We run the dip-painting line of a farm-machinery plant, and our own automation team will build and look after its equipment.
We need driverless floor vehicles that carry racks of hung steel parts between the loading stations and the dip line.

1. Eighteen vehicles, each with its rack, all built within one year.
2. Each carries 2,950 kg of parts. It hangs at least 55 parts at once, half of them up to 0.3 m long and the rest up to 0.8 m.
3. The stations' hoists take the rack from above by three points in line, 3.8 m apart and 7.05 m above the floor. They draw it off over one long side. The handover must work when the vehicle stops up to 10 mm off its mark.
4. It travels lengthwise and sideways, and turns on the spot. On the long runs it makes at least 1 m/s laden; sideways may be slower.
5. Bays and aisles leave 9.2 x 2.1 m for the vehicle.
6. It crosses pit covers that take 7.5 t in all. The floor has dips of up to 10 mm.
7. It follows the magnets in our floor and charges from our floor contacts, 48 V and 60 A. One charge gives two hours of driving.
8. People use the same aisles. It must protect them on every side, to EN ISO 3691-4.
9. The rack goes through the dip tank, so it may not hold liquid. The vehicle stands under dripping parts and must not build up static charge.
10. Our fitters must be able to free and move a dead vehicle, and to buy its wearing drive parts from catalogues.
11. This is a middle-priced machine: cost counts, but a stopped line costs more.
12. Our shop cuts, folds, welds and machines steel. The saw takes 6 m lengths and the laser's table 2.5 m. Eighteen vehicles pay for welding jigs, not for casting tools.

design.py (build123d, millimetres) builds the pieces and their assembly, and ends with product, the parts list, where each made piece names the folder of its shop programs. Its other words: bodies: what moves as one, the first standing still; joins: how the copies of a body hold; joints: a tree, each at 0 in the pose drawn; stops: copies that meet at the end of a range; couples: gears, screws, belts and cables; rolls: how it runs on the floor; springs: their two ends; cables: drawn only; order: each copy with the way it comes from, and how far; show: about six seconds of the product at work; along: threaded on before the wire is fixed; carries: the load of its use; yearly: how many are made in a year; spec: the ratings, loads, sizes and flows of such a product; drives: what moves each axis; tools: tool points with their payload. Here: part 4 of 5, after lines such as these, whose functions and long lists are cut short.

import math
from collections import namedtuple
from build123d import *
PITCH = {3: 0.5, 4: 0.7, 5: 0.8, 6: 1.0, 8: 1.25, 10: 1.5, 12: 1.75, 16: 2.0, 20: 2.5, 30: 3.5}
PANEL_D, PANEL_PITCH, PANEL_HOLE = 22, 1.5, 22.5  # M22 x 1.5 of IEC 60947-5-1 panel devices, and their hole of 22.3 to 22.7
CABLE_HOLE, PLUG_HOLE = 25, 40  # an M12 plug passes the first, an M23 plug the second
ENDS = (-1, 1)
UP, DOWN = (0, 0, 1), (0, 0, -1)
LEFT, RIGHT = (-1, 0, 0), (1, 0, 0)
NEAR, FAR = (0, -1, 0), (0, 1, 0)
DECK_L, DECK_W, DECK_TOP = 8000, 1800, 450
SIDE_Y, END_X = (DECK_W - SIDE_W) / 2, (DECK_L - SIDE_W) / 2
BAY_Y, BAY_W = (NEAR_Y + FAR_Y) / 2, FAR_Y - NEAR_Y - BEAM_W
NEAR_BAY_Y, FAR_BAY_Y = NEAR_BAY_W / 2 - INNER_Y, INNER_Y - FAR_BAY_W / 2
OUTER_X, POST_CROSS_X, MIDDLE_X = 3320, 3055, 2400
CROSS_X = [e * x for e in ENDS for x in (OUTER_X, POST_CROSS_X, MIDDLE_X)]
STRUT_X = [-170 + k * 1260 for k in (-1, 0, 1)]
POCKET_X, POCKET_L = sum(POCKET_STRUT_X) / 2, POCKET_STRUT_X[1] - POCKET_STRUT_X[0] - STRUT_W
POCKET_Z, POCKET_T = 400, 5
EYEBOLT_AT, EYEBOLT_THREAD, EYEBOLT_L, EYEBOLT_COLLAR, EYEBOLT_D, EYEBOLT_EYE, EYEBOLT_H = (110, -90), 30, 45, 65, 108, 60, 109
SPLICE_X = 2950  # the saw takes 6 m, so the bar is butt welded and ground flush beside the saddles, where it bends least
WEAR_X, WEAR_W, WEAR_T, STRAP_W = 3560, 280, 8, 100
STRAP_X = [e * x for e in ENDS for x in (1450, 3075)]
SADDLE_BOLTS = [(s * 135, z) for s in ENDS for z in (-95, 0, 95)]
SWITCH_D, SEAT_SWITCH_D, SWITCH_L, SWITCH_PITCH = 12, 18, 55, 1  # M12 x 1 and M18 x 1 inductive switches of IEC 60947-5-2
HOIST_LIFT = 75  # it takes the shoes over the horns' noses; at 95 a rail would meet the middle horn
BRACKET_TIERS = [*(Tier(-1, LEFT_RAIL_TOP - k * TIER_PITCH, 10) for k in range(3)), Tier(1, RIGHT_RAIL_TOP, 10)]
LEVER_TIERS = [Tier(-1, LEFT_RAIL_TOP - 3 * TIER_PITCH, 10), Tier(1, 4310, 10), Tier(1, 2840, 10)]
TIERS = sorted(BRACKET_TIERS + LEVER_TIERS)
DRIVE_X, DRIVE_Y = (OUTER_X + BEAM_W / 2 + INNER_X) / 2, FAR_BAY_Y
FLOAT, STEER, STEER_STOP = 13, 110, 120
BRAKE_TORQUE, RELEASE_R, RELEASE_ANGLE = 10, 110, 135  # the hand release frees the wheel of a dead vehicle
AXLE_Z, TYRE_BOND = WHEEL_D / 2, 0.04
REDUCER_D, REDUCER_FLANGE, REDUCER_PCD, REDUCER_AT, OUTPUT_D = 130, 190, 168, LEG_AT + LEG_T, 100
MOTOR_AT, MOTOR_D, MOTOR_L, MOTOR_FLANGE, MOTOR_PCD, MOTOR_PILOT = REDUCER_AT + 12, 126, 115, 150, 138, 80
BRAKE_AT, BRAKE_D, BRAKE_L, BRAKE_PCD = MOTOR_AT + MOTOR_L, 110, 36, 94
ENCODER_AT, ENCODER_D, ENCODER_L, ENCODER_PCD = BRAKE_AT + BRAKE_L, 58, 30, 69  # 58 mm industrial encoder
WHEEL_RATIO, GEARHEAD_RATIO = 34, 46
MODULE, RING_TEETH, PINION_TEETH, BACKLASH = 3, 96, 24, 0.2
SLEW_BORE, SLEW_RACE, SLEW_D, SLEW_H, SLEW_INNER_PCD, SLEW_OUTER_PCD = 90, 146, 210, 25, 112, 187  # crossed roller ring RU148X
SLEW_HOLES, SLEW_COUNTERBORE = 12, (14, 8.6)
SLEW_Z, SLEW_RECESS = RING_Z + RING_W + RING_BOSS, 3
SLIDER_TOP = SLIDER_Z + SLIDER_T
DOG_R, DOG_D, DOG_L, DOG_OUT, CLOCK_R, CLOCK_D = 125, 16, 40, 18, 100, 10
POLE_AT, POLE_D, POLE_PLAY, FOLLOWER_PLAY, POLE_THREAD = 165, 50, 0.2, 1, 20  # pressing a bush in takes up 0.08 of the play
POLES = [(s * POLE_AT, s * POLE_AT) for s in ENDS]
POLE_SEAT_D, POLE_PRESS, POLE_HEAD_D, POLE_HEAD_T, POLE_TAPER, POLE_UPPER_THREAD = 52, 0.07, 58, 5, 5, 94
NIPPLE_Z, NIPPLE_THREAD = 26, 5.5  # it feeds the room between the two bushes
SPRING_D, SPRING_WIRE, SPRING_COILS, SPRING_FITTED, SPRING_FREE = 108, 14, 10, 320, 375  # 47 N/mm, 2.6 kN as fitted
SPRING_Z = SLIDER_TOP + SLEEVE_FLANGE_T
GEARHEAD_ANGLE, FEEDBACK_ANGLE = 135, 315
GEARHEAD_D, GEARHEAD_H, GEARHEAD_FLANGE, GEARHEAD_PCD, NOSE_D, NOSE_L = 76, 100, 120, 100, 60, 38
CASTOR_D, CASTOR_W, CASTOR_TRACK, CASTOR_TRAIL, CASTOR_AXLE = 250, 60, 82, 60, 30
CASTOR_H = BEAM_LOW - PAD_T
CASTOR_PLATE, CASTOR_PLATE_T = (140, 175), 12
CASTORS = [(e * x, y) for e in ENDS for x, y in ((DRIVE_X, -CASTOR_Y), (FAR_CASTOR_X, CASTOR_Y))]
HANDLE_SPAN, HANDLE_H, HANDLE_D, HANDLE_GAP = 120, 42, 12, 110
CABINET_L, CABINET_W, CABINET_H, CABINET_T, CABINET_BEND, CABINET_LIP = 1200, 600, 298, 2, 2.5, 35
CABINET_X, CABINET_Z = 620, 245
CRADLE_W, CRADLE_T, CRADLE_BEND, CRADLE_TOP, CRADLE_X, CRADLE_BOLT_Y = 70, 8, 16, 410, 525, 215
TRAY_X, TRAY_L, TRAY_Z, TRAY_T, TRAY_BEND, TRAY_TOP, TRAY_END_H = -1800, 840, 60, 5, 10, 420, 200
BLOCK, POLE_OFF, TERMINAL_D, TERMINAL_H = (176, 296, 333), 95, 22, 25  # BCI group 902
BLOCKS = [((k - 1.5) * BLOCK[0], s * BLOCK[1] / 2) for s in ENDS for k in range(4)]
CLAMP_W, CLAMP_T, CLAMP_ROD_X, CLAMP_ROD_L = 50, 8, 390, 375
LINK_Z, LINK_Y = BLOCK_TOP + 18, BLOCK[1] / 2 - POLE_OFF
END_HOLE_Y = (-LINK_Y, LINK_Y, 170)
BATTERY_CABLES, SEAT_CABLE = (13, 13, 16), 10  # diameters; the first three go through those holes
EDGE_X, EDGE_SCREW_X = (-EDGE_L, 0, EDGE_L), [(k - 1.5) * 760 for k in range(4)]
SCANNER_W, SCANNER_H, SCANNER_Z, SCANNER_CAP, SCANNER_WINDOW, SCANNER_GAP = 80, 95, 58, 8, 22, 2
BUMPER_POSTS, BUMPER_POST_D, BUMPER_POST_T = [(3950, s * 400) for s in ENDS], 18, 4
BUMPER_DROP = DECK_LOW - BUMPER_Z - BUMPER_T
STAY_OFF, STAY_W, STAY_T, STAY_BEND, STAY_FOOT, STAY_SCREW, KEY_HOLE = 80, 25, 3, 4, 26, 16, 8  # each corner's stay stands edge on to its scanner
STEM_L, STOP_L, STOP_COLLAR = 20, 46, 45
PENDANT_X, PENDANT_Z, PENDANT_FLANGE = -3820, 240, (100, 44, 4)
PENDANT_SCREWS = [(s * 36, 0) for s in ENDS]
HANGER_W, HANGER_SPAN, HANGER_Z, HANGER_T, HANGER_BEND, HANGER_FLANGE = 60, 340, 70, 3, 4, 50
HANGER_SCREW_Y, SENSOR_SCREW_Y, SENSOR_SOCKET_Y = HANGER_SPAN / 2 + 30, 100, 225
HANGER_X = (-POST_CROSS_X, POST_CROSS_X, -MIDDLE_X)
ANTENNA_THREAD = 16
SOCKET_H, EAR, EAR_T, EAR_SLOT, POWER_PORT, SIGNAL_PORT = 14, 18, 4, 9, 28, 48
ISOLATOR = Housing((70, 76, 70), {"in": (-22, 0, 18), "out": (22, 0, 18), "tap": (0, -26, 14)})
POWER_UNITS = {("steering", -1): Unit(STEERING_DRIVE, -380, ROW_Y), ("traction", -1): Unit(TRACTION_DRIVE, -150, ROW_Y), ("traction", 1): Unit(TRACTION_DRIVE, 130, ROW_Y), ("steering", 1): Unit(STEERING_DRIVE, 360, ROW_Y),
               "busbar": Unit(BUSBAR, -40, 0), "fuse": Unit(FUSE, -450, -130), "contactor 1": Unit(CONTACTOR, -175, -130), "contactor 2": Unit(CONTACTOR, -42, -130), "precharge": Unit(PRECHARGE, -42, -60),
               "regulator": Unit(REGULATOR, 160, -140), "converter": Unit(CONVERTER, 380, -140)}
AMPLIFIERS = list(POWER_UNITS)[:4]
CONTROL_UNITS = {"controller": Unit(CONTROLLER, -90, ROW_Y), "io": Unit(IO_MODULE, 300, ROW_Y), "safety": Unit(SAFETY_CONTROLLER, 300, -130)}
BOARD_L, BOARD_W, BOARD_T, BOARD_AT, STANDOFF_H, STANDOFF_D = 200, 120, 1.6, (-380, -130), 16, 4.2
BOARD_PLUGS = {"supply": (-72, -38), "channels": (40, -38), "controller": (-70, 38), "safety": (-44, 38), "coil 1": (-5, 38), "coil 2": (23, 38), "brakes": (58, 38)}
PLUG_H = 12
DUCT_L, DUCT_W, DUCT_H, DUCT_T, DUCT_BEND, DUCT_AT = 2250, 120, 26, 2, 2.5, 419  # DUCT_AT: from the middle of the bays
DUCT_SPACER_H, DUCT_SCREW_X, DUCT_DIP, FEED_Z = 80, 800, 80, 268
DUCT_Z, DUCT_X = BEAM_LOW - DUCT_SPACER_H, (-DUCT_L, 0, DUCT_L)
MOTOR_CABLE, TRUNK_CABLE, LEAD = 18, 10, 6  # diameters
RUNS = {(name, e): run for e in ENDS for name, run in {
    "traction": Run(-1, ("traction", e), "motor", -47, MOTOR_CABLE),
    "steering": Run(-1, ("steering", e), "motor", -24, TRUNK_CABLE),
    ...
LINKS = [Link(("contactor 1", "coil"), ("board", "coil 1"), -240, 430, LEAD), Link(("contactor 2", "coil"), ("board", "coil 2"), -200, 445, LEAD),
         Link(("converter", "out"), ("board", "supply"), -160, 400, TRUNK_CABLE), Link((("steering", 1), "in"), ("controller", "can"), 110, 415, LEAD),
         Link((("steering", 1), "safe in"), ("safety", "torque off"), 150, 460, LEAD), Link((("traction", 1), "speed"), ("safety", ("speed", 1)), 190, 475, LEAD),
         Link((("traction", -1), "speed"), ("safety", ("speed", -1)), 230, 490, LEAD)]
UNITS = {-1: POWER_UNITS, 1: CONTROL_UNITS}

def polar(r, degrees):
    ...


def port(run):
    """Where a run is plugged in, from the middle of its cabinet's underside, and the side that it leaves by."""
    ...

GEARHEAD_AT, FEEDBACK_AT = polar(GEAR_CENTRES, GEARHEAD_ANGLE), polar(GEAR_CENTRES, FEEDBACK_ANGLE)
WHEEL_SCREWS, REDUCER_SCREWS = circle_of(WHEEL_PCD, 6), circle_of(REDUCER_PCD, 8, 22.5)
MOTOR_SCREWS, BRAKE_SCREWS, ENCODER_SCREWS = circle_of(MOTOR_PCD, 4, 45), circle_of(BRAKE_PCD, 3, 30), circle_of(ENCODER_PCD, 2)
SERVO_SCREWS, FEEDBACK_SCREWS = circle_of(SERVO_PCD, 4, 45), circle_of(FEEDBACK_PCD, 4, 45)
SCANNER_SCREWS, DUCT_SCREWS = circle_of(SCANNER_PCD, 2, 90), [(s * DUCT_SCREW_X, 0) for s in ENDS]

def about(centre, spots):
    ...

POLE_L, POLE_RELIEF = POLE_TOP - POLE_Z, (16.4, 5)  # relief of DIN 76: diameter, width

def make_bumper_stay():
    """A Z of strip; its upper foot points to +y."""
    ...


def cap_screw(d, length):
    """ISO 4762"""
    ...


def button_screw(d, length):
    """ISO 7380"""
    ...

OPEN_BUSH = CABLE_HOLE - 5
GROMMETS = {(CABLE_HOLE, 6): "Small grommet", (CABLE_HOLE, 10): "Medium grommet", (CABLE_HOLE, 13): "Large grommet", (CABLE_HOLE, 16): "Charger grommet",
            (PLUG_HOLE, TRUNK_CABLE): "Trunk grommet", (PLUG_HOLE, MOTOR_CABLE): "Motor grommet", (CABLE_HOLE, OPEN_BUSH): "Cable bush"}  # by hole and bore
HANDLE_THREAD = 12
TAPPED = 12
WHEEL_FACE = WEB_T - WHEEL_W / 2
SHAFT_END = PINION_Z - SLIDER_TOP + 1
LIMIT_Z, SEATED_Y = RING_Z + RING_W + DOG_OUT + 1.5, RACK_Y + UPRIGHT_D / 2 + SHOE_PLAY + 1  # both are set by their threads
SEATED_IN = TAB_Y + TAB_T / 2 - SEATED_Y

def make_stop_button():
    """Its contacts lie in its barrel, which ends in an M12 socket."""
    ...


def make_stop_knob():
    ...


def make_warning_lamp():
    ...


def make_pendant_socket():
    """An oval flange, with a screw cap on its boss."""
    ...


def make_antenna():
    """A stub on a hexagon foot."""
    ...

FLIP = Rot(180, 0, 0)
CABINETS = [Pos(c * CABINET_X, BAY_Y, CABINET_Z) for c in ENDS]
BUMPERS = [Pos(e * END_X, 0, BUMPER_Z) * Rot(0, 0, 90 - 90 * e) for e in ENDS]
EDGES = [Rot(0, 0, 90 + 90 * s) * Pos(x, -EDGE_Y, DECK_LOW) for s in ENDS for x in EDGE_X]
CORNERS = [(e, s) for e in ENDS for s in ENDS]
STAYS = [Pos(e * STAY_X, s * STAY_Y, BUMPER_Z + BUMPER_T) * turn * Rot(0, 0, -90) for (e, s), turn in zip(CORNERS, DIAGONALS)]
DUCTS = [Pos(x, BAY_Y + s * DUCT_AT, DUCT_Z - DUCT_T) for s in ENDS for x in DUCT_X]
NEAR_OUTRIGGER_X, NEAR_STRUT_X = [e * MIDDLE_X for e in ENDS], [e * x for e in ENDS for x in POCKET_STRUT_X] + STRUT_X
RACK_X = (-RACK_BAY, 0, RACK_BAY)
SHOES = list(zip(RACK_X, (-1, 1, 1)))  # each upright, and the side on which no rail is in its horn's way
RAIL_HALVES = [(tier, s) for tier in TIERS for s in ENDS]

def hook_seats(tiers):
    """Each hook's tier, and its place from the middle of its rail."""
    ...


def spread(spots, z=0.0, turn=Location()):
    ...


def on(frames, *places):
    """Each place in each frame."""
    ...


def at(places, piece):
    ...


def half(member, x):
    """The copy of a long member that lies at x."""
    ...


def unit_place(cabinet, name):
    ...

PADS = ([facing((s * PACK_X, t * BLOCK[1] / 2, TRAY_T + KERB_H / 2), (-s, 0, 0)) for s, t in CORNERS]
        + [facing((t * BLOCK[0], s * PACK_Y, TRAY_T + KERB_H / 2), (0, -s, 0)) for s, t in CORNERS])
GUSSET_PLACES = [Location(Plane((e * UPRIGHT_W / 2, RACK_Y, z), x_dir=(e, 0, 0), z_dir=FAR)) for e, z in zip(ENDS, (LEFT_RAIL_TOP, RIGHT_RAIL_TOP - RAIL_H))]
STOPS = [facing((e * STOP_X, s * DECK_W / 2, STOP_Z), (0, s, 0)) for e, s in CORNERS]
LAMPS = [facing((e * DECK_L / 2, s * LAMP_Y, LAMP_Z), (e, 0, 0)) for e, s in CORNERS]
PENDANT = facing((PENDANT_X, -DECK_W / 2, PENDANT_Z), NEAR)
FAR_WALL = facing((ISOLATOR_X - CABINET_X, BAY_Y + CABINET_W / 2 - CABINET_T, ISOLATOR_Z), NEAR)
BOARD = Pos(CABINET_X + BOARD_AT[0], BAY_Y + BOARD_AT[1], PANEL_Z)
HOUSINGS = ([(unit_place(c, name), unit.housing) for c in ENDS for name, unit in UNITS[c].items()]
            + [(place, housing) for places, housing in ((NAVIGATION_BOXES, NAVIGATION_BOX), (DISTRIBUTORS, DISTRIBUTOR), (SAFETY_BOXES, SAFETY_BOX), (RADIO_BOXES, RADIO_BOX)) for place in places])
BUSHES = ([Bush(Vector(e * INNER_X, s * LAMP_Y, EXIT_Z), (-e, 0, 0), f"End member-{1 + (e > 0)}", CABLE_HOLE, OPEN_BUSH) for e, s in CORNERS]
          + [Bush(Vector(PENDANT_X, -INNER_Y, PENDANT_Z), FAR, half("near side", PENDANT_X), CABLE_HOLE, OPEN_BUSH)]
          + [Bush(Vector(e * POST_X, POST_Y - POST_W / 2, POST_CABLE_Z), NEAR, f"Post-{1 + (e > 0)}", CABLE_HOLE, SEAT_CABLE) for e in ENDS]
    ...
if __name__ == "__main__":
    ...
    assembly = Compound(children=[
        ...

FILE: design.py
        *at(on(BUMPERS, *spread(about((-END_X, 0), BUMPER_POSTS), 0, FLIP)), cap_screw(8, 100)),  # Bumper screw
        *at(STAYS, make_bumper_stay()),  # Bumper stay
        *at(on(STAYS, Pos(0, -STAY_SCREW, STAY_T), Pos(0, STAY_SCREW, BUMPER_DROP - STAY_T) * FLIP), cap_screw(5, 10)),  # Stay screw
        *at(STOPS, make_stop_button()),  # Stop button
        *at(STOPS, make_stop_knob()),  # Stop knob
        *at(LAMPS, make_warning_lamp()),  # Warning lamp
        PENDANT * make_pendant_socket(),  # Pendant socket-1
        *at(on([PENDANT], *spread(PENDANT_SCREWS, PENDANT_FLANGE[2])), button_screw(5, 10)),  # Socket screw
        *at([Pos(e * POCKET_X, NEAR_BAY_Y, POCKET_Z) for e in ENDS], make_antenna()),  # Antenna
    ])


# ---------------------------------------------------------------------------------------------- pieces
S355, S235, SHEET, ALLOY = "structural steel S355", "mild steel S235", "steel DC01", "alloy steel 42CrMo4"
ORANGE, PALE, DARK = "#e8640c paint", "#dcdcda paint", "#2b2b29 paint"


def made(material, finish, *names):
    return {name: {"folder": name.lower().replace(" ", "_"), "material": material, "finish": finish} for name in names}


def standard(size, *names):
    return {name: {"bought": size} for name in names}


def bought(name, what, finish, grams, *threads, material="steel"):
    return {name: {"bought": what, "finish": finish, "material": material, "grams": grams, **({"threads": [t for group in threads for t in group]} if threads else {})}}


def thread(d, start, end, spots=((0, 0),), male=False, pitch=None):
    return [{"male": male, "d": d, "pitch": pitch or PITCH[d], "from": [x, y, start], "to": [x, y, end]} for x, y in spots]


def stem(length, d=PANEL_D):
    return thread(d, 0, -length, male=True, pitch=PANEL_PITCH)


REDUCER = "planetary wheel hub reducer 34:1, two stages, taper roller bearings and lip seal, wheel load 1300 kg"
GEARHEAD_UNIT = "planetary gearbox 46:1, size 80, keyed output, sealed"
TRACTION_MOTOR = "permanent-magnet servo motor 48 V 1.5 kW 3000 rpm 32 A, IP55"
STEERING_MOTOR = "brushless servo motor 48 V 500 W 2800 rpm 12 A with 2500-pulse encoder and commutation tracks"
BRAKE = f"spring-applied brake 24 V 25 W, {BRAKE_TORQUE} N m, with hand release"
WHEEL_ENCODER = "hollow-shaft safety encoder 58 mm for a flatted 10 mm shaft, sine and cosine with absolute rotor angle, PL d"
FEEDBACK_ENCODER = "multi-turn absolute safety encoder 58 mm, shaft 10 x 20, CANopen Safety, PL d"
SLEWING = "crossed roller slewing bearing RU148X, 90 x 210 x 25, sealed"
CASTOR = "twin swivel castor 250 x 60, crowned polyurethane of 70 Shore D on iron, ball bearings, 3000 kg"
STOP_BUTTON = "emergency stop button M22, twist release, two normally closed contacts 24 V, M12 socket"
PROXIMITY = "inductive proximity switch"
ALU, PLASTIC = "aluminium", "plastic"

PIECES = {
    **made(S355, ORANGE, "Left near side", "Right near side", "Left far side", "Right far side", "Left near beam", "Right near beam", "Left far beam", "Right far beam",
           "End member", "Cross member", "Near outrigger", "Far outrigger", "Near strut", "Far strut",
           "Pocket plate", "Radio shelf", "Near castor pad", "Far castor pad", "Drive pad", "Post pad", "Cradle", "Battery tray", "Tray end", "Tray kerb",
           "Post foot", "Post", "Arm", "Saddle plate", "Saddle seat", "Saddle rib", "Load bar", "Load bar end", "Bar cap", "Bar pad", "Wear plate", "Wear strap", "Bar horn", "Switch tab"),
    **made(S355, DARK, "Rack upright", "Rack shoe", "Rail tube", "Rack rail"),
    **made(S235, DARK, "Long hook"),
    "Hung bracket": {"bought": "workpiece: a steel bracket on its way to be painted", "finish": DARK, "material": "steel", "grams": 950, "prop": True},
    "Hung lever": {"bought": "workpiece: a steel lever on its way to be painted", "finish": DARK, "material": "steel", "grams": 2100, "prop": True},
    **made("acetal (POM)", "black plastic", "Feedback pinion", "Cable clamp"),
    **made(S355, "#55595c paint", "Slider", "Carrier head", "Carrier leg", "Carrier rib", "Wheel rim"),
    **made(ALLOY, "blackened steel", "Ring gear", "Steering pinion"),
    **made(ALLOY, "chrome", "Guide pole"),
    **made(S355, "zinc steel", "Pole foot", "Guide sleeve", "Spring cap", "Pinion retainer"),
    **made(S235, "zinc steel", "Tray spacer", "Panel spacer", "Guard spacer", "Bumper post", "Battery clamp", "Scanner plate"),
    **made("phosphor bronze", "bronze", "Guide bush", "Follower bush"),
    **made("spring steel", "blue paint", "Suspension spring"),
    **made(SHEET, ORANGE, "Hood", "Hood back", "Hood side", "Castor lid"),
    **made(SHEET, PALE, "Power cabinet", "Control cabinet", "Cabinet end", "Link end", "Blank end", "Cabinet lid"),
    **made("galvanised steel DX51D", "zinc steel", "Gear guard", "Cable shield", "Cable tray"),
    **made("aluminium 5052-H32", "aluminium", "Power panel", "Control panel"),
    **made("aluminium 5052-H32", "#b9bbbc paint", "Battery cover"),
    **made("aluminium 5052-H32", "white paint", "Post sign", "Type plate"),
    **made("stainless steel 304", "stainless steel", "Sensor hanger", "Bumper stay"),
    **made(S355, "#77756f paint", "Bumper plate"),
    **made("FR4", "green", "Stop board"),
    **made(S355, DARK, "Rail gusset"),
    **made(S355, ORANGE, "Mitre plate", "Eyebolt boss"),

    # Screws in tapped holes go in with threadlocker; nuts have a nylon insert, or are jammed in pairs.
    **standard("ISO4762 M3x6", "Board screw"), **standard("ISO4762 M4x10", "Encoder screw"), **standard("ISO4026 M4x10", "Set screw"),
    **standard("ISO4762 M5x10", "Hanger screw", "Stay screw"), **standard("ISO4762 M5x12", "Housing screw", "Scanner screw", "Shield screw"), **standard("ISO4762 M5x16", "Feedback screw", "Isolator screw"),
    **standard("ISO4762 M5x35", "Entry screw", "Clamp screw"), **standard("ISO4762 M5x45", "Sensor screw"),
    **standard("ISO4762 M6x12", "Hood screw", "Handle screw", "Scanner plate screw", "Edge screw"),
    **standard("ISO4762 M6x18", "Steering motor screw"), **standard("ISO4762 M6x20", "Traction motor screw"), **standard("ISO4762 M6x45", "Brake screw"), **standard("ISO4762 M6x50", "Guard screw"),
    **standard("ISO4762 M6x90", "Tray screw"),
    **standard("ISO7380 M5x10", "Lid screw", "Cover screw", "Socket screw"), **standard("ISO7380 M6x12", "Cabinet screw"), **standard("ISO7380 M6x16", "Pinion screw"), **standard("ISO4762 M8x25", "Panel screw"),
    **standard("ISO4762 M8x30", "Sleeve screw", "Gearhead screw", "Slewing screw"), **standard("ISO4762 M8x60", "Ring screw"),
    **standard("ISO4762 M8x100", "Bumper screw"), **standard("ISO4762 M10x30", "Reducer screw"), **standard("ISO4762 M10x35", "Wheel screw", "Pole screw"),
    **standard("ISO4762 M12x30", "Castor screw"), **standard("ISO4017 M16x40", "Saddle bolt"), **standard("ISO4017 M20x55", "Foot bolt"),
    **standard("ISO7040 M5", "Isolator nut", "Sensor nut"), **standard("ISO7040 M10", "Clamp nut"),
    **standard("ISO4032 M10", "Rod nut"), **standard("ISO4032 M20", "Spring nut"),
    **standard("ISO7089 M16", "Saddle washer"), **standard("ISO7089 M20", "Foot washer"), **standard(f"ROD M10x{CLAMP_ROD_L}", "Clamp rod"),
    **standard(f"ISO2338 {DOG_D}x{DOG_L}", "Stop pin", "Stop dog"), **standard(f"ISO2338 {CLOCK_D}x{DOG_L}", "Clocking pin"),
    **standard("CLINCH M6", "Clinch nut"), **standard(f"STANDOFF M3x{STANDOFF_H}", "Standoff"),

    **bought("Tyre", "polyurethane tread 270 x 90, 92 Shore A, 1300 kg, cast on by a wheel maker", "#b5482a rubber", 1750, material="rubber"),
    **bought("Reducer case", REDUCER, "grey paint", 6200, thread(6, MOTOR_AT, REDUCER_AT, MOTOR_SCREWS)),
    **bought("Reducer output", REDUCER, "steel", 4000, thread(10, WHEEL_FACE, WHEEL_FACE + 20, WHEEL_SCREWS)),
    **bought("Reducer sun", REDUCER, "steel", 300),
    **bought("Traction motor", TRACTION_MOTOR, "black paint", 5600, thread(6, BRAKE_AT, BRAKE_AT - TAPPED, BRAKE_SCREWS)),
    **bought("Traction rotor", TRACTION_MOTOR, "steel", 2400),
    **bought("Brake body", BRAKE, "zinc steel", 1900, thread(4, ENCODER_AT, ENCODER_AT - 10, ENCODER_SCREWS)),
    **bought("Brake disc", BRAKE, "steel", 200),
    **bought("Wheel encoder", WHEEL_ENCODER, "aluminium", 180, material=ALU),
    **bought("Encoder disc", WHEEL_ENCODER, "steel", 40),
    **bought("Slewing outer ring", SLEWING, "steel", 3000),
    **bought("Slewing inner ring", SLEWING, "steel", 1900),
    **bought("Gearhead case", GEARHEAD_UNIT, "aluminium", 2300, thread(6, GEARHEAD_H, GEARHEAD_H - TAPPED, SERVO_SCREWS)),
    **bought("Gearhead output", GEARHEAD_UNIT, "steel", 1100, thread(6, SHAFT_END, SHAFT_END + 16)),
    **bought("Gearhead sun", GEARHEAD_UNIT, "steel", 180),
    **bought("Steering motor", STEERING_MOTOR, "black paint", 2000),
    **bought("Steering rotor", STEERING_MOTOR, "steel", 900),
    **bought("Feedback encoder", FEEDBACK_ENCODER, "aluminium", 330, material=ALU),
    **bought("Feedback shaft", FEEDBACK_ENCODER, "steel", 70),
    **bought("Limit switch", f"{PROXIMITY} M12 x 1, 24 V, 4 mm", "nickel", 30, thread(SWITCH_D, 0, SLIDER_TOP - LIMIT_Z, male=True, pitch=SWITCH_PITCH), material="brass"),
    **bought("Seat switch", f"{PROXIMITY} M18 x 1, 24 V, 8 mm, flush", "nickel", 60, thread(SEAT_SWITCH_D, 0, SEATED_IN, male=True, pitch=SWITCH_PITCH), material="brass"),
    **bought("Castor plate", CASTOR, "zinc steel", 3600),
    **bought("Castor fork", CASTOR, "zinc steel", 6000),
    **bought("Castor wheel", CASTOR, "#8a5a22 plastic", 11000),
    **bought("Handle", "bow handle, 120 mm centres, M6", "black paint", 60, thread(6, 0, HANDLE_THREAD, [(0, s * HANDLE_SPAN / 2) for s in ENDS]), material=ALU),
    **bought("Cable bush", "push-in cable bush for a 25 mm hole", "black plastic", 2, material="PA6"),
    **{name: piece for (hole, d), kind in GROMMETS.items() if d != OPEN_BUSH
       for name, piece in bought(kind, f"split strain-relief grommet for a {hole} mm hole and a {d} mm cable", "black plastic", 4 if hole == CABLE_HOLE else 10, material="PA6").items()},
    **bought("Entry frame", "split cable entry frame with strain-relief inserts, for a cut-out of 112 x 36", "black plastic", 120, material="PA6"),
    **bought("Eyebolt", "lifting eyebolt DIN 580 M30, 3200 kg", "zinc steel", 1660, thread(EYEBOLT_THREAD, 0, -EYEBOLT_L, male=True)),
    **bought("Grease nipple", "grease nipple DIN 71412 A M6", "zinc steel", 3, thread(6, 0, -NIPPLE_THREAD, male=True)),
    **bought("Battery pad", "self-adhesive EPDM foam pad 250 x 50 x 8", "black rubber", 15, material="foam"),
    **bought("Battery block", "sealed AGM lead-acid traction battery 6 V 310 Ah, BCI group 902, with terminal covers", "#4c9a3c plastic", 43000, material=PLASTIC),
    **bought("Traction drive", "servo drive 48 V 40 A, 80 A peak, encoder input and output, CANopen, safe torque off", "aluminium", 1800, material=ALU),
    **bought("Steering drive", "servo drive 48 V 20 A, 40 A peak, encoder input, CANopen, safe torque off", "aluminium", 700, material=ALU),
    **bought("Contactor", "DC contactor 48 V 200 A with mirror contact, coil 24 V 12 W", "black plastic", 650, material=PLASTIC),
    **bought("Precharge resistor", "wirewound resistor 10 ohm in an aluminium case, 48 V, 100 J pulses", "aluminium", 60, material=ALU),
    **bought("Busbar block", "covered two-pole busbar block 200 A with fused ways", "grey plastic", 2600, material=PLASTIC),
    **bought("Main fuse", "fuse 160 A 80 V in its holder", "white plastic", 250, material=PLASTIC),
    **bought("Isolator", "battery isolator switch 48 V 250 A", "red plastic", 400, material=PLASTIC),
    **bought("Isolator knob", "push-on knob with a spring clip, for an 8 mm flatted spindle", "red plastic", 25, material=PLASTIC),
    **bought("Shunt regulator", "shunt regulator 62 V 300 W with its resistor", "black paint", 900, material=ALU),
    **bought("Converter", "DC-DC converter 48 V to 24 V 350 W", "aluminium", 800, material=ALU),
    **bought("Vehicle controller", "vehicle controller 24 V 25 W, CAN and Ethernet", "dark grey paint", 2200, material=ALU),
    **bought("Signal module", "safe encoder and brake terminal module 24 V, CANopen Safety, PL d", "grey plastic", 600, material=PLASTIC),
    **bought("Safety controller", "safety controller 24 V with speed monitoring for two encoders, PL d", "yellow plastic", 700, material=PLASTIC),
    **bought("Navigation box", "gyro unit 24 V, IP65", "white paint", 1900, material=ALU),
    **bought("Distributor", "M12 distributor box, four ways, IP67", "black plastic", 250, material=PLASTIC),
    **bought("Safety box", "safe input and output box 24 V, IP67", "light grey plastic", 700, material=PLASTIC),
    **bought("Radio box", "industrial WLAN client 24 V, IP65", "white paint", 900, material=ALU),
    **bought("Antenna", "WLAN antenna, M16 stud", "white plastic", 80, stem(15, ANTENNA_THREAD), material=PLASTIC),
    **bought("Magnet bar", "magnet sensor bar 500 mm, 24 V, CANopen", "black plastic", 1500, material=PLASTIC),
    **bought("Charging bar", "charging collector 48 V 60 A, three contacts, dead until docked", "dark grey plastic", 2000, material=PLASTIC),
    **bought("Scanner", "safety laser scanner 270 degrees, protective field 5 m, 24 V 6 W", "#3a3a36 plastic", 800, thread(5, SCANNER_H, SCANNER_H - TAPPED, SCANNER_SCREWS), material=ALU),
    **bought("Contact edge", "safety contact edge 2500 mm on an aluminium rail, 40 mm overtravel, plug-in ends", "#d2b219 plastic", 3500, material=ALU),
    **bought("Bumper edge", "switching foam safety bumper, clip-on, 120 mm deep with 84 mm overtravel, two corners", "#55544f rubber", 3500, material="foam"),
    **bought("Stop button", STOP_BUTTON, "yellow plastic", 60, stem(STEM_L), material=PLASTIC),
    **bought("Stop knob", STOP_BUTTON, "red plastic", 15, material=PLASTIC),
    **bought("Warning lamp", "LED warning lamp with buzzer M22, 24 V 2 W", "#ffb020 plastic", 50, stem(STEM_L), material=PLASTIC),
    **bought("Pendant socket", "pendant socket with an oval flange and a screw cap", "#3a2a22 plastic", 120, material=PLASTIC),
}


def copies(name, count, start=0):
    return [f"{name}-{start + k + 1}" for k in range(count)]


def share(k, *names, **counts):
    """The copies that the k-th of several like assemblies has: one of each name, and so many of the others."""
    return [f"{name}-{k + 1}" for name in names] + [copy for name, n in counts.items() for copy in copies(name.replace("_", " "), n, k * n)]


# ------------------------------------------------------------------------------------ bodies and joints
SIDES = ("left", "right")
BODIES, JOINTS, STOP_LIST, COUPLES, DRIVE_LIST, SPRINGS, WHEELS = {"frame": ["Left near side-1"]}, [], [], [], [], [], []


def joint(name, kind, parent, body, members, place, axis, **more):
    BODIES[body] = members
    JOINTS.append({"name": name, "type": kind, "on": parent, "moves": body, "at": list(place), "axis": list(axis), **more})

for k, (side, e) in enumerate(zip(SIDES, ENDS)):
    x, y, one = e * DRIVE_X, DRIVE_Y, lambda *names, **counts: share(k, *names, **counts)
    slider, carrier = f"{side} slider", f"{side} carrier"
    joint(f"{side} suspension", "slide", "frame", slider,
          one("Slider", "Slewing outer ring", "Gearhead case", "Steering motor", "Feedback encoder", "Follower bush", Guide_sleeve=2, Guide_bush=2, Sleeve_screw=12, Grease_nipple=2, Slewing_screw=SLEW_HOLES,
              Stop_pin=2, Limit_switch=2, Gearhead_screw=4, Steering_motor_screw=4, Feedback_screw=4), (x - POLE_AT, y - POLE_AT, SLIDER_TOP), UP, range=[-FLOAT, FLOAT])
    joint(f"{side} steering", "hinge", slider, carrier,
          one("Carrier head", "Carrier leg", "Ring gear", "Slewing inner ring", "Stop dog", "Clocking pin", "Reducer case", "Traction motor", "Brake body", "Wheel encoder", "Cable shield", "Cable clamp",
              Carrier_rib=2, Shield_screw=2, Clamp_screw=2, Ring_screw=SLEW_HOLES, Reducer_screw=8, Traction_motor_screw=4, Brake_screw=3, Encoder_screw=2), (x, y, SLEW_Z + SLEW_H / 2), UP, range=[-STEER, STEER])
    joint(f"{side} traction", "hinge", carrier, f"{side} wheel", one("Wheel rim", "Tyre", "Reducer output", Wheel_screw=6), (x, y, AXLE_Z), FAR)
    joint(f"{side} traction rotor", "hinge", carrier, f"{side} traction shaft", one("Traction rotor", "Reducer sun", "Brake disc", "Encoder disc"), (x, y - BRAKE_AT, AXLE_Z), FAR)
    gearhead, feedback = (x + GEARHEAD_AT[0], y + GEARHEAD_AT[1]), (x + FEEDBACK_AT[0], y + FEEDBACK_AT[1])
    joint(f"{side} pinion", "hinge", slider, f"{side} pinion shaft", one("Steering pinion", "Gearhead output", "Pinion retainer", "Pinion screw"), (*gearhead, SLIDER_TOP), UP)
    joint(f"{side} steering rotor", "hinge", slider, f"{side} steering shaft", one("Steering rotor", "Gearhead sun"), (*gearhead, SLIDER_TOP + GEARHEAD_H), UP)
    joint(f"{side} feedback", "hinge", slider, f"{side} feedback shaft", one("Feedback pinion", "Feedback shaft", "Set screw"), (*feedback, SLIDER_TOP), UP)
    COUPLES += [
        {"follows": f"{side} traction rotor", "drive": f"{side} traction", "ratio": WHEEL_RATIO, "between": one("Reducer sun", "Reducer output"), "unit": True},
        {"follows": f"{side} pinion", "drive": f"{side} steering", "ratio": -RING_TEETH / PINION_TEETH, "between": one("Steering pinion", "Ring gear")},
        {"follows": f"{side} steering rotor", "drive": f"{side} pinion", "ratio": GEARHEAD_RATIO, "between": one("Gearhead sun", "Gearhead output"), "unit": True},
        {"follows": f"{side} feedback", "drive": f"{side} steering", "ratio": -RING_TEETH / PINION_TEETH, "between": one("Feedback pinion", "Ring gear")}]
    DRIVE_LIST += [  # 4.8 N m x 34 and 1.7 N m x 184, less the losses of the gearing
        {"joint": f"{side} traction", "by": one("Traction motor", "Traction rotor"), "rated": 156, "peak": 390, "speed": 529, "brake": True},
        {"joint": f"{side} steering", "by": one("Steering motor", "Steering rotor"), "rated": 285, "peak": 570, "speed": 91, "brake": False}]
    STOP_LIST += [{"joint": f"{side} suspension", "at": -FLOAT, "between": [f"Guide bush-{2 * k + 1}", f"Pole foot-{2 * k + 1}"]},
                  {"joint": f"{side} suspension", "at": FLOAT, "between": [f"Guide bush-{2 * k + 2}", f"Spring cap-{2 * k + 1}"]}]
    SPRINGS += [{"copy": copy, "from": ["frame", [x + dx, y + dy, SPRING_Z + SPRING_FITTED]], "to": [slider, [x + dx, y + dy, SPRING_Z]]} for copy, (dx, dy) in zip(one(Suspension_spring=2), POLES)]
    WHEELS.append([f"{side} traction", f"Tyre-{k + 1}"])

for k, (x, y) in enumerate(CASTORS):
    joint(f"castor {k + 1} swivel", "hinge", "frame", f"castor {k + 1} fork", share(k, "Castor fork"), (x, y, CASTOR_H - 2 * CASTOR_PLATE_T), UP)
    for copy, s, name in zip(share(k, Castor_wheel=2), ENDS, ("near", "far")):
        joint(f"castor {k + 1} {name} roll", "hinge", f"castor {k + 1} fork", f"castor {k + 1} {name} wheel", [copy], (x - CASTOR_TRAIL, y + s * CASTOR_TRACK / 2, CASTOR_D / 2), FAR)
        WHEELS.append([f"castor {k + 1} {name} roll", copy])


# ----------------------------------------------------------------------------------------------- joins
def joined(how, firsts, seconds):
    return [[a, b, how] for a in firsts for b in seconds]


def paired(how, firsts, seconds):
    return [[a, b, how] for a, b in zip(firsts, seconds)]


def bar_at(x):
    """The length of the load bar that lies at x."""
    return "Load bar-1" if abs(x) < SPLICE_X else f"Load bar end-{1 + (x > 0)}"


def tied(ties, places, *members):
    """Welds each tie to the halves of the long members that it meets."""
    return [[tie, half(member, x), "weld"] for tie, x in zip(ties, places) for member in members]


NEAR_TIES, FAR_TIES = copies("Near outrigger", 2) + copies("Near strut", 7), copies("Far outrigger", 6) + copies("Far strut", 3)
BAY_TIES = copies("Cross member", 6) + copies("Cradle", 4) + ["Battery tray-1"]
NEAR_TIE_X, FAR_TIE_X, BAY_TIE_X = NEAR_OUTRIGGER_X + NEAR_STRUT_X, CROSS_X + STRUT_X, CROSS_X + [c * CABINET_X + s * CRADLE_X for c, s in CORNERS] + [TRAY_X]
BAR_PLATES, BAR_PLATE_X = copies("Wear plate", 2) + copies("Wear strap", len(STRAP_X)), [e * WEAR_X for e in ENDS] + STRAP_X
LONG_MEMBERS = ("near side", "far side", "near beam", "far beam")
HOOK_SEATS = hook_seats(BRACKET_TIERS + LEVER_TIERS)
HOOKS, RAILS, RAIL_TUBES = copies("Long hook", len(HOOK_SEATS)), copies("Rack rail", len(RAIL_HALVES)), copies("Rail tube", len(TIERS))
GUSSETS = copies("Rail gusset", len(GUSSET_PLACES))
TOP_LEFT, TOP_RIGHT = (max(tier for tier in TIERS if tier.bay == e) for e in ENDS)
HORNS, RACK_SHOES = copies("Bar horn", len(SHOES)), copies("Rack shoe", len(SHOES))
HUNG = copies("Hung bracket", len(hook_seats(BRACKET_TIERS))) + copies("Hung lever", len(hook_seats(LEVER_TIERS)))
TUBE_OVER, UPRIGHT_BESIDE = [tube for tube in RAIL_TUBES for _ in ENDS], [f"Rack upright-{2 + (tier.bay + s) // 2}" for tier, s in RAIL_HALVES]  # of each half ladder
CABINET_END_COPIES = ["Cabinet end-1", *copies("Link end", 2), "Blank end-1"]
BUSH_COPIES = [(f"{name}-{k + 1}", bush) for size, name in GROMMETS.items() for k, bush in enumerate(b for b in BUSHES if (b.hole, b.d) == size)]
JOINS = (  # MAG fillet and flare welds; splices and mitres are full butt welds; hoods and cabinets are TIG welded at their corners
    [[half(member, -1), half(member, 1), "weld"] for member in LONG_MEMBERS] + tied(copies("End member", 2), ENDS, *LONG_MEMBERS)
    + tied(BAY_TIES, BAY_TIE_X, "near beam", "far beam") + joined("weld", copies("Tray end", 2) + copies("Tray kerb", 2), ["Battery tray-1"])
    + tied(NEAR_TIES + copies("Pocket plate", 2) + copies("Near castor pad", 2), [*NEAR_TIE_X, *ENDS, *ENDS], "near beam", "near side")
    + tied(FAR_TIES + copies("Drive pad", 2) + copies("Far castor pad", 2), [*FAR_TIE_X, *ENDS, *ENDS], "far beam", "far side")
    + joined("weld", copies("Load bar end", 2), ["Load bar-1"]) + paired("weld", BAR_PLATES + HORNS, map(bar_at, [*BAR_PLATE_X, *RACK_X])) + paired("weld", copies("Switch tab", 2), HORNS[::2])
    + paired("weld", RAILS[::2], RAILS[1::2]) + paired("weld", RAILS, TUBE_OVER) + paired("weld", RAILS, UPRIGHT_BESIDE) + paired("weld", TUBE_OVER, UPRIGHT_BESIDE)
    + joined("weld", GUSSETS, ["Rack upright-2"]) + paired("weld", GUSSETS, [RAIL_TUBES[TIERS.index(TOP_LEFT)], RAILS[RAIL_HALVES.index((TOP_RIGHT, -1))]])
    + paired("weld", RACK_SHOES, copies("Rack upright", len(RACK_X))) + paired("rests", RACK_SHOES, HORNS)
    + paired("linked", HOOKS, [RAILS[RAIL_HALVES.index((tier, 1 if x > 0 else -1))] for tier, x in HOOK_SEATS]) + paired("linked", HUNG, HOOKS)
    + paired("weld", CABINET_END_COPIES, ["Power cabinet-1"] * 2 + ["Control cabinet-1"] * 2)
    + paired("press", copies("Clinch nut", 12), ["Power cabinet-1"] * 6 + ["Control cabinet-1"] * 6) + joined("press", copies("Standoff", 6), ["Control panel-1"]) + [["Isolator knob-1", "Isolator-1", "press"]]
    + [[copy, bush.host, "press"] for copy, bush in BUSH_COPIES]  # their barbs hold them
    + paired("glue", copies("Battery pad", len(PADS)), [wall for wall in copies("Tray end", 2) + copies("Tray kerb", 2) for _ in ENDS])
    + joined("glue", ["Type plate-1"], [half("near side", e) for e in ENDS]) + [["Post sign-1", "Post-1", "glue"]])  # acrylic foam tape
for k, e in enumerate(ENDS):
    one = lambda *names, **counts: share(k, *names, **counts)
    JOINS += (joined("weld", one("Drive pad"), one("End member") + [f"Far outrigger-{3 * k + 1}"]) + joined("weld", one("Post pad"), [half("far side", e), *copies("Far outrigger", 2, 3 * k)])
              + [[f"Radio shelf-{k + 1}", f"Cross member-{CROSS_X.index(e * MIDDLE_X) + 1}", "weld"]] + joined("weld", one("Bar cap", "Bar pad"), one("Load bar end"))
              + paired("weld", one(Eyebolt_boss=2), one("Near castor pad", "Far castor pad")) + joined("weld", one("Post"), one("Post foot", "Mitre plate")) + joined("weld", one("Mitre plate"), one("Arm"))
              + joined("weld", one("Saddle plate"), one("Arm", "Saddle seat")) + joined("weld", one(Saddle_rib=2), one("Arm", "Saddle plate", "Saddle seat"))
              + joined("weld", one("Hood"), one("Hood back", Hood_side=2)) + joined("weld", one("Hood back"), one(Hood_side=2))
              + joined("weld", one("Carrier head"), one("Carrier leg", Carrier_rib=2)) + joined("weld", one("Carrier leg"), one(Carrier_rib=2))
              + joined("press", one("Slider"), one(Stop_pin=2)) + paired("press", one("Stop dog", "Clocking pin"), one("Ring gear", "Carrier head"))
              + paired("glue", one("Tyre"), one("Wheel rim"))  # the tread is cast onto the blasted and primed rim, not slid on
              + paired("press", one(Guide_pole=2), one(Pole_foot=2)) + joined("press", one(Guide_bush=2), one(Guide_sleeve=2)[:1]) + joined("press", one("Follower bush"), one(Guide_sleeve=2)[1:])
              + paired("clamp", one("Bumper edge"), one("Bumper plate")))


# ----------------------------------------------------------------------------------- order of assembly
def put(names, way=None, travel=100):
    return {"put": list(names), **({"from": list(way), "travel": travel} if way else {})}


def fitted(name, steps, way, travel):
    """Built on the bench, then brought in as one."""
    return [{"group": name, "steps": steps}, put(["@" + name], way, travel)]


def spliced(member, way):
    return fitted(member, [put([half(member, -1)]), put([half(member, 1)], RIGHT)], way, 100)


def bushes_into(*hosts, lowered=0):
    """In a cabinet they are lowered past its lips first."""
    chosen = [(copy, tuple(bush.way)) for copy, bush in BUSH_COPIES if bush.host in hosts]
    steps = [put([copy for copy, w in chosen if w == way], way, 12) for way in dict.fromkeys(w for _, w in chosen)]
    return [{"put": s["put"], "path": [[2 * CABINET_LIP * v for v in s["from"]], [0, 0, lowered]]} for s in steps] if lowered else steps


def housing_screws(first, count):
    return copies("Housing screw", 2 * count, 2 * first)


def slider_steps(one):
    return [put(one("Slider")), put(one(Stop_pin=2), DOWN, 40), put(one("Slewing outer ring", "Slewing inner ring"), DOWN, 40), put(one(Slewing_screw=SLEW_HOLES), DOWN, 50),
            put(one(Guide_sleeve=2), UP, 30), put(one(Sleeve_screw=12), DOWN, 50), put(one("Follower bush") + one(Guide_bush=2)[:1], DOWN, 60), put(one(Guide_bush=2)[1:], UP, 50),
            put(one(Grease_nipple=2)[:1], RIGHT, 15), put(one(Grease_nipple=2)[1:], LEFT, 15),
            put(one(Limit_switch=2), UP, 40), put(one("Gearhead case", "Gearhead output", "Gearhead sun"), UP, 100), put(one(Gearhead_screw=4), UP, 40),
            put(one("Steering motor", "Steering rotor"), UP, 40), put(one(Steering_motor_screw=4), UP, 30),
            put(one("Steering pinion"), DOWN, 50), put(one("Pinion retainer"), DOWN, 20), put(one("Pinion screw"), DOWN, 30),
            put(one("Feedback encoder", "Feedback shaft"), UP, 60), put(one(Feedback_screw=4), UP, 30), put(one("Feedback pinion"), DOWN, 60),
            put(one("Set screw"), (*polar(1, FEEDBACK_ANGLE + 180 / PINION_TEETH), 0), 20)]


def carrier_steps(one, side):
    return [put(one("Carrier head")), put(one("Carrier leg"), DOWN), put(one(Carrier_rib=2), DOWN), put(one("Clocking pin"), UP, 30), put(one("Ring gear"), UP, 40), put(one("Stop dog"), UP, 30),
            put(one("Cable shield", "Cable clamp"), DOWN, 30), put(one(Shield_screw=2, Clamp_screw=2), DOWN, 40),
            put(one("Reducer case", "Reducer output", "Reducer sun"), NEAR, 130), put(one(Reducer_screw=8), NEAR, 40),
            *fitted(f"{side} wheel", [put(one("Wheel rim")), put(one("Tyre"), NEAR)], FAR, 200), put(one(Wheel_screw=6), FAR, 50),
            put(one("Traction motor", "Traction rotor"), NEAR, 50), put(one(Traction_motor_screw=4), NEAR, 30),
            put(one("Brake body", "Brake disc"), NEAR, 70), put(one(Brake_screw=3), NEAR, 60), put(one("Wheel encoder", "Encoder disc"), NEAR, 40), put(one(Encoder_screw=2), NEAR, 20)]


def pole_steps(k):
    """The feet are screwed on loosely, and tightened once the slider has found the second pole's place."""
    return fitted(f"pole {k + 1}", [put(share(k, "Pole foot")), put(share(k, "Guide pole"), DOWN, POLE_L + POLE_UPPER_THREAD + 10)], DOWN, 600)


def scanner_steps(k):
    return fitted(f"scanner {k + 1}", [put(share(k, "Scanner")), put(share(k, "Scanner plate"), UP, 20), put(share(k, Scanner_screw=2), UP, 20)], DOWN, 120)


def bumper_steps(one, outward):
    return [put(one("Bumper plate")), put(one(Bumper_stay=2), UP, 20), put(one(Stay_screw=4)[::2], UP, 20), put(one("Bumper edge"), outward, 360), put(one(Bumper_post=2), UP, 20)]


def post_steps(one):
    return [put(one("Post foot")), put(one("Post"), UP), put(one("Mitre plate"), UP), put(one("Arm"), NEAR, 200), put(one("Saddle plate"), NEAR, 30), put(one(Saddle_rib=2), DOWN, 60), put(one("Saddle seat"), DOWN, 30),
            *bushes_into(*one("Post", "Arm"))]


def bar_steps():
    return [put(["Load bar-1"]), *[put([f"{name}-{k + 1}"], way, 20) for name in ("Load bar end", "Bar cap") for k, way in enumerate((LEFT, RIGHT))],
            put(BAR_PLATES + HORNS, NEAR, 20), put(copies("Bar pad", 2), FAR, 20), put(copies("Switch tab", 2), UP, 100),
            *bushes_into(*copies("Load bar end", 2)), put(copies("Seat switch", 2), FAR, 40)]


def rack_steps():
    """It is welded in a flat jig, and stood up to take its hooks and parts."""
    return [put(["Rack upright-2"]), put(RAIL_TUBES, NEAR), put(RAILS[::2], NEAR), put(RAILS[1::2], NEAR), put(GUSSETS, NEAR), put(["Rack upright-1"], LEFT), put(["Rack upright-3"], RIGHT), put(RACK_SHOES, NEAR),
            {"put": HOOKS, "path": [[0, 0, 25], [0, 40, 0]]}, {"put": HUNG, "path": [[0, 0, 25], [0, -40, 0]]}]


def cabinet_steps(k, shell, ends):
    return [put([shell]), put(share(k, Clinch_nut=6), DOWN, 10), put(ends[:1], LEFT, 20), put(ends[1:], RIGHT, 20), *bushes_into(shell, *ends, lowered=CABINET_H)]


ORDER = [
    *spliced("far beam", FAR), put(BAY_TIES, NEAR), *spliced("near beam", NEAR), put(copies("Tray end", 2), UP, 400), put(copies("Tray kerb", 2), UP, 400),
    put(NEAR_TIES, NEAR), put(copies("Pocket plate", 2) + copies("Radio shelf", 2), UP, 150), put(FAR_TIES, FAR), put(copies("Drive pad", 2), UP, 150),
    put(copies("Near castor pad", 2) + copies("Far castor pad", 2), DOWN), put(copies("Eyebolt boss", len(CASTORS)), DOWN), put(["End member-1"], LEFT), put(["End member-2"], RIGHT),
    *spliced("near side", NEAR), *spliced("far side", FAR), put(copies("Post pad", 2), UP),
    *bushes_into(half("near side", PENDANT_X), *copies("End member", 2)), put(copies("Eyebolt", len(CASTORS)), UP, 170)]
for k, (side, e) in enumerate(zip(SIDES, ENDS)):
    one, outward, inward = lambda *names, **counts: share(k, *names, **counts), (e, 0, 0), (-e, 0, 0)
    ORDER += [
        put(one("Safety box"), outward, 30), put(housing_screws(len(HOUSINGS) - 4 + k, 1), outward, 20),
        put(one("Navigation box", "Distributor", "Radio box"), UP, 150), put([screw for back in (8, 6, 2) for screw in housing_screws(len(HOUSINGS) - back + k, 1)], UP, 20),
        put(one("Entry frame"), UP, 120), put(one(Entry_screw=4), UP, 40), *pole_steps(2 * k), *pole_steps(2 * k + 1),
        *fitted(f"{side} slider", slider_steps(one), UP, 550), put(one(Pole_screw=12), DOWN, 320), put(one(Suspension_spring=2), UP, 420), put(one(Spring_cap=2), UP, 120),
        put(one(Spring_nut=4)[::2], UP, 80), put(one(Spring_nut=4)[1::2], UP, 60),
        put(one(Guard_spacer=4), DOWN, 300), put(one(Gear_guard=2), DOWN, 300), put(one(Guard_screw=4), DOWN, 300),
        *scanner_steps(2 * k), *scanner_steps(2 * k + 1), put(one(Scanner_plate_screw=4), inward, 20),
        *fitted(f"{side} carrier", carrier_steps(one, side), DOWN, 400), put(one(Ring_screw=SLEW_HOLES), UP, 100),
        *fitted(f"{side} hood", [put(one("Hood")), put(one("Hood back"), FAR, 20), put(one(Hood_side=2)[:1], LEFT, 20), put(one(Hood_side=2)[1:], RIGHT, 20), put(one(Handle=2), UP, 20), put(one(Handle_screw=4), DOWN, 20)], UP, 550),
        put(one(Hood_screw=4), UP, 120),
        *fitted(f"{side} lid", [put(one("Castor lid")), put(share(k + 2, Handle=2), UP, 20), put(share(k + 2, Handle_screw=4), DOWN, 20)], UP, 50), put(one(Lid_screw=4), UP, 20),
        *fitted(f"{side} bumper", bumper_steps(one, outward), DOWN, 100), put(one(Bumper_screw=2), DOWN, 110), put(one(Stay_screw=4)[1::2], DOWN, 20), put(one("Antenna"), UP, 80),
        *fitted(f"{side} post", post_steps(one), UP, 100), put(one(Foot_washer=8), UP, 20), put(one(Foot_bolt=8), UP, 60)]
ORDER += [
    *[put(share(k, "Castor plate", "Castor fork", Castor_wheel=2), DOWN, 320) for k in range(len(CASTORS))],
    *[{"put": copies("Castor screw", 16)[k::2], "path": [[0, 0, -35], [0, s * 40, 0]]} for k, s in enumerate(ENDS)],
    put(copies("Sensor hanger", 3), DOWN), put(copies("Hanger screw", 6), DOWN, 20), put(copies("Magnet bar", 2) + ["Charging bar-1"], DOWN, 40), put(copies("Sensor screw", 6), DOWN, 50), put(copies("Sensor nut", 6), UP, 20),
    put(copies("Contact edge", 6)[::2], DOWN, 30), put(copies("Contact edge", 6)[1::2], DOWN, 30), put(copies("Edge screw", len(EDGES) * len(EDGE_SCREW_X)), DOWN, 20),
    *[put(share(k, "Stop button", "Stop knob"), (0, s, 0), 60) for k, (e, s) in enumerate(CORNERS)], *[put(share(k, "Warning lamp"), (e, 0, 0), 30) for k, (e, s) in enumerate(CORNERS)],
    put(["Pendant socket-1"], NEAR, 30), put(copies("Socket screw", 2), NEAR, 20),
    put(copies("Tray spacer", 2 * len(DUCTS)), DOWN), put(copies("Cable tray", len(DUCTS))[::2], DOWN), put(copies("Cable tray", len(DUCTS))[1::2], DOWN), put(copies("Tray screw", 2 * len(DUCTS)), DOWN),
    *[move for k, side in enumerate(SIDES) for move in fitted(f"{side} clamp rod", [put(share(k, "Clamp rod")), put(share(k, "Rod nut"), DOWN, 40)], UP, 400)],
    put(copies("Clamp nut", 4)[::2], DOWN, 30), put(copies("Battery pad", len(PADS)), UP, 400),
    *[put([block], UP, 400) for block in copies("Battery block", 8)], put(["Battery clamp-1"], UP), put(copies("Clamp nut", 4)[1::2], UP, 30),
    *fitted("power cabinet", cabinet_steps(0, "Power cabinet-1", CABINET_END_COPIES[:2]), UP, 250),
    *fitted("control cabinet", cabinet_steps(1, "Control cabinet-1", CABINET_END_COPIES[2:]), UP, 250), put(copies("Panel spacer", 8), UP, 320),
    *fitted("power panel", [put(["Power panel-1"]), put([*copies("Traction drive", 2), *copies("Steering drive", 2), *copies("Contactor", 2), *share(0, "Busbar block", "Main fuse", "Precharge resistor", "Shunt regulator", "Converter")], UP, 20),
                            put(housing_screws(0, len(POWER_UNITS)), UP, 20)], UP, 320),
    *fitted("control panel", [put(["Control panel-1"]), put(copies("Standoff", 6), DOWN, 20), put(["Stop board-1", *share(0, "Vehicle controller", "Signal module", "Safety controller")], UP, 20),
                              put(housing_screws(len(POWER_UNITS), len(CONTROL_UNITS)) + copies("Board screw", 6), UP, 20)], UP, 320),
    put(copies("Panel screw", 8), UP, 40), *[{"put": names, "path": [[0, -2 * CABINET_LIP, 0], [0, 0, CABINET_H / 2]]} for names in (["Isolator-1"], copies("Isolator screw", 2))],
    put(copies("Isolator nut", 2) + ["Isolator knob-1"], FAR, 30), put(copies("Cabinet lid", 2) + ["Battery cover-1"], UP, 120), put(copies("Cabinet screw", 12) + copies("Cover screw", 6), UP, 20),
    put(["Type plate-1", "Post sign-1"], NEAR, 20),
    # The posts' feet are tightened once the bar has found their places.
    *fitted("load bar", bar_steps(), UP, 400), put(copies("Saddle washer", 2 * len(SADDLE_BOLTS)), FAR, 20), put(copies("Saddle bolt", 2 * len(SADDLE_BOLTS)), FAR, 50),
    {"group": "rack", "steps": rack_steps()},
    {"put": ["@rack"], "path": [[0, 0, HOIST_LIFT], [0, -DECK_W, 0]]}]  # as the station's hoist sets it on, with all that hangs from it


# ---------------------------------------------------------------------------------------------- cables
# Rails. 48 V, 160 A on 35 mm2: eight 6 V blocks > main fuse > isolator > contactors 1 and 2 > busbar block > four servo drives and the shunt regulator.
#   Contactor 1 closes first and charges the drives through the 10 ohm resistor across contactor 2, with 5 A; contactor 2 follows a second later.
#   The shunt regulator opens at 62 V, above the 58.8 V at which the battery is charged.
#   48 V, 60 A, ahead of the contactors: isolator > busbar block > converter and charging bar. 24 V, fused at 10 A: converter > stop board > all the rest.
# Traction motors (32 A, 80 A peak): ways fused at 50 A > traction drives > "traction" runs of 4 x 10 mm2, in open trays.
#   Each has an M40 plug of 70 A at its drive and is laid from there outward; its bare end goes through a gland into the motor.
# Steering motors (12 A, 24 A peak): ways fused at 20 A > steering drives > "steering" runs of 4 x 1.5 mm2.
# Wheel encoders and the steering motors' encoders: "wheel angle" and "rotor angle" runs, each straight to the drive that commutates that motor.
# Safe speed and direction: each traction drive hands its encoder's signals on to the safety controller by a "speed" link; the steering angles come from
#   the feedback encoders and limit switches > distributor > "signals" run > signal module > safety controller, which picks the scanners' fields and limits the speed.
# Contactor coils (24 V, 0.5 A): each has its own relay on the stop board and its own lead, which also brings its mirror contact back.
# Brakes (24 V, 1 A): one relay switches their plus and another their return > signal module > "signals" runs > distributors.
# Stop buttons, scanners, contact edges, bumpers, lamps, seat switches, magnet bars and pendant socket: safety box > "safety" run > safety controller.
#   For a scanner the drives ramp down at 0.7 m/s2 and the safety controller then takes their torque off, by a two-channel lead through all four, and closes the brakes.
#   For a button, edge or bumper it does both at once and opens the contactors. It starts again only when all four relays and both contactors have reported open.
# Gyros and radios: "navigation" and "radio" runs > vehicle controller.
def cable(d, corners, finish="black rubber"):
    """Runs straight from corner to corner and bends round each; a corner is a point on the frame or (body, point)."""
    bodies = [c[0] if isinstance(c[0], str) else "frame" for c in corners]
    points = [Vector(c[1] if isinstance(c[0], str) else c) for c in corners]
    ways = [(b - a).normalized() for a, b in zip(points, points[1:])]
    through = [(bodies[0], points[0], ways[0])]
    for body, point, before, after in zip(bodies[1:], points[1:], ways, ways[1:]):
        back = 3.4 * d * math.tan(math.radians(before.get_angle(after)) / 2)
        through += [(body, point - before * back, before), (body, point + after * back, after)] if back > 0.01 else [(body, point, after)]
    through.append((bodies[-1], points[-1], ways[-1]))
    return {"d": d, "finish": finish, "through": [[body, [round(v, 1) for v in point], [round(v, 3) for v in way]] for body, point, way in through]}


def socket(place, housing, name):
    x, y, _ = housing.sockets[name]
    return tuple((place * Pos(x, y, housing.size[2] + SOCKET_H)).position)


def terminal(cabinet, unit, name):
    return socket(unit_place(cabinet, unit), UNITS[cabinet][unit].housing, name)


def plug(name):
    return tuple((BOARD * Pos(*BOARD_PLUGS[name], STANDOFF_H + BOARD_T + PLUG_H)).position)


def over(point, z):
    return point[0], point[1], z


def arch(d, a, b, z=None, finish="black rubber"):
    z = z or max(a[2], b[2]) + 4 * d
    return cable(d, [a, over(a, z), over(b, z), b], finish)


def duct(name, e):
    """From its port, straight through the cabinet's wall and down into its lane: its diameter, corners, and the lane's y and z."""
    run = RUNS[name, e]
    spot, side = port(run)
    x, y, z = (CABINETS[run.cabinet > 0] * Pos(spot)).position
    lane, floor, turned_in = BAY_Y + side * (DUCT_AT + run.lane), DUCT_Z + run.d / 2, x + e * 5 * run.d
    return run.d, [(x, y, z), (x, lane, z), (turned_in, lane, z), (turned_in + e * DUCT_DIP, lane, floor)], lane, floor


def battery_cables():
    post = lambda k, y, side=0: (TRAY_X + BLOCKS[k][0] + side * TERMINAL_D / 2, BAY_Y + y, LINK_Z)
    outer, entry = LINK_Y + 2 * POLE_OFF, -CABINET_X - CABINET_L / 2 + 55
    feed = lambda y, end: [(entry, BAY_Y + y, LINK_Z), over(end, LINK_Z), end]
    charger = (HANGER_X[2], BAY_Y + SENSOR_SOCKET_Y, HANGER_Z + SOCKET_H)
    riser = (TRAY_X - TRAY_L / 2 - 35, BAY_Y + END_HOLE_Y[2])
    plus, minus, charge = BATTERY_CABLES
    return ([cable(plus, [post(k, s * y, 1), post(k + 1, s * y, -1)]) for s in ENDS for k, y in enumerate((outer, LINK_Y, outer))]
            + [cable(plus, [post(0, TERMINAL_D / 2 - LINK_Y), post(0, LINK_Y - TERMINAL_D / 2)]),
               cable(plus, [post(3, -LINK_Y, 1), *feed(-LINK_Y, terminal(-1, "fuse", "in"))], "red rubber"),
               cable(minus, [post(3, LINK_Y, 1), *feed(LINK_Y, terminal(-1, "busbar", "minus"))]),
               cable(charge, [charger, over(charger, 190), (*riser, 270), (*riser, LINK_Z), *feed(END_HOLE_Y[2], terminal(-1, "busbar", "charge"))])])


def cabinet_cables():
    p, c, main = lambda *name: terminal(-1, *name), lambda *name: terminal(1, *name), BATTERY_CABLES[0]

    def isolated(d, name, other):
        x, y, z = socket(FAR_WALL, ISOLATOR, name)
        return cable(d, [(x, y, z), (x, y - 60, z), over(other, z), other], "red rubber")

    def across(link):
        start, end = p(*link.start), plug(link.end[1]) if link.end[0] == "board" else c(*link.end)
        return cable(link.d, [start, over(start, link.z), *[(s * 70, BAY_Y + link.y, link.z) for s in ENDS], over(end, link.z), end])

    return ([isolated(main, "in", p("fuse", "out")), isolated(main, "out", p("contactor 1", "in")), isolated(10, "tap", p("busbar", "tap")),
             arch(main, p("contactor 1", "out"), p("contactor 2", "in"), finish="red rubber"), arch(main, p("contactor 2", "out"), p("busbar", "plus"), 420, "red rubber")]
            + [arch(4, p("contactor 2", f"{name} tap"), p("precharge", name), finish="red rubber") for name in ("in", "out")]
            + [arch(9, p("busbar", name), p(name, "dc")) for name in ("regulator", "converter", *AMPLIFIERS[::3])] + [arch(13, p("busbar", name), p(name, "dc")) for name in AMPLIFIERS[1:3]]
            + [arch(LEAD, p(right, f"{bus}out"), p(left, f"{bus}in"), finish=finish) for left, right in zip(AMPLIFIERS, AMPLIFIERS[1:]) for bus, finish in (("", "purple rubber"), ("safe ", "yellow rubber"))]
            + [across(link) for link in LINKS]
            + [arch(LEAD, plug("controller"), c("controller", "supply"), 375), arch(LEAD, plug("safety"), c("safety", "supply"), 465), arch(7, plug("channels"), c("safety", "channels")),
               arch(LEAD, plug("brakes"), c("io", "brakes"), 430), arch(LEAD, c("controller", "io"), c("io", "bus"), finish="purple rubber"),
               arch(LEAD, c("controller", "safety"), c("safety", "bus"), finish="purple rubber"), arch(LEAD, c("io", "safe"), c("safety", "angles"), finish="yellow rubber")])
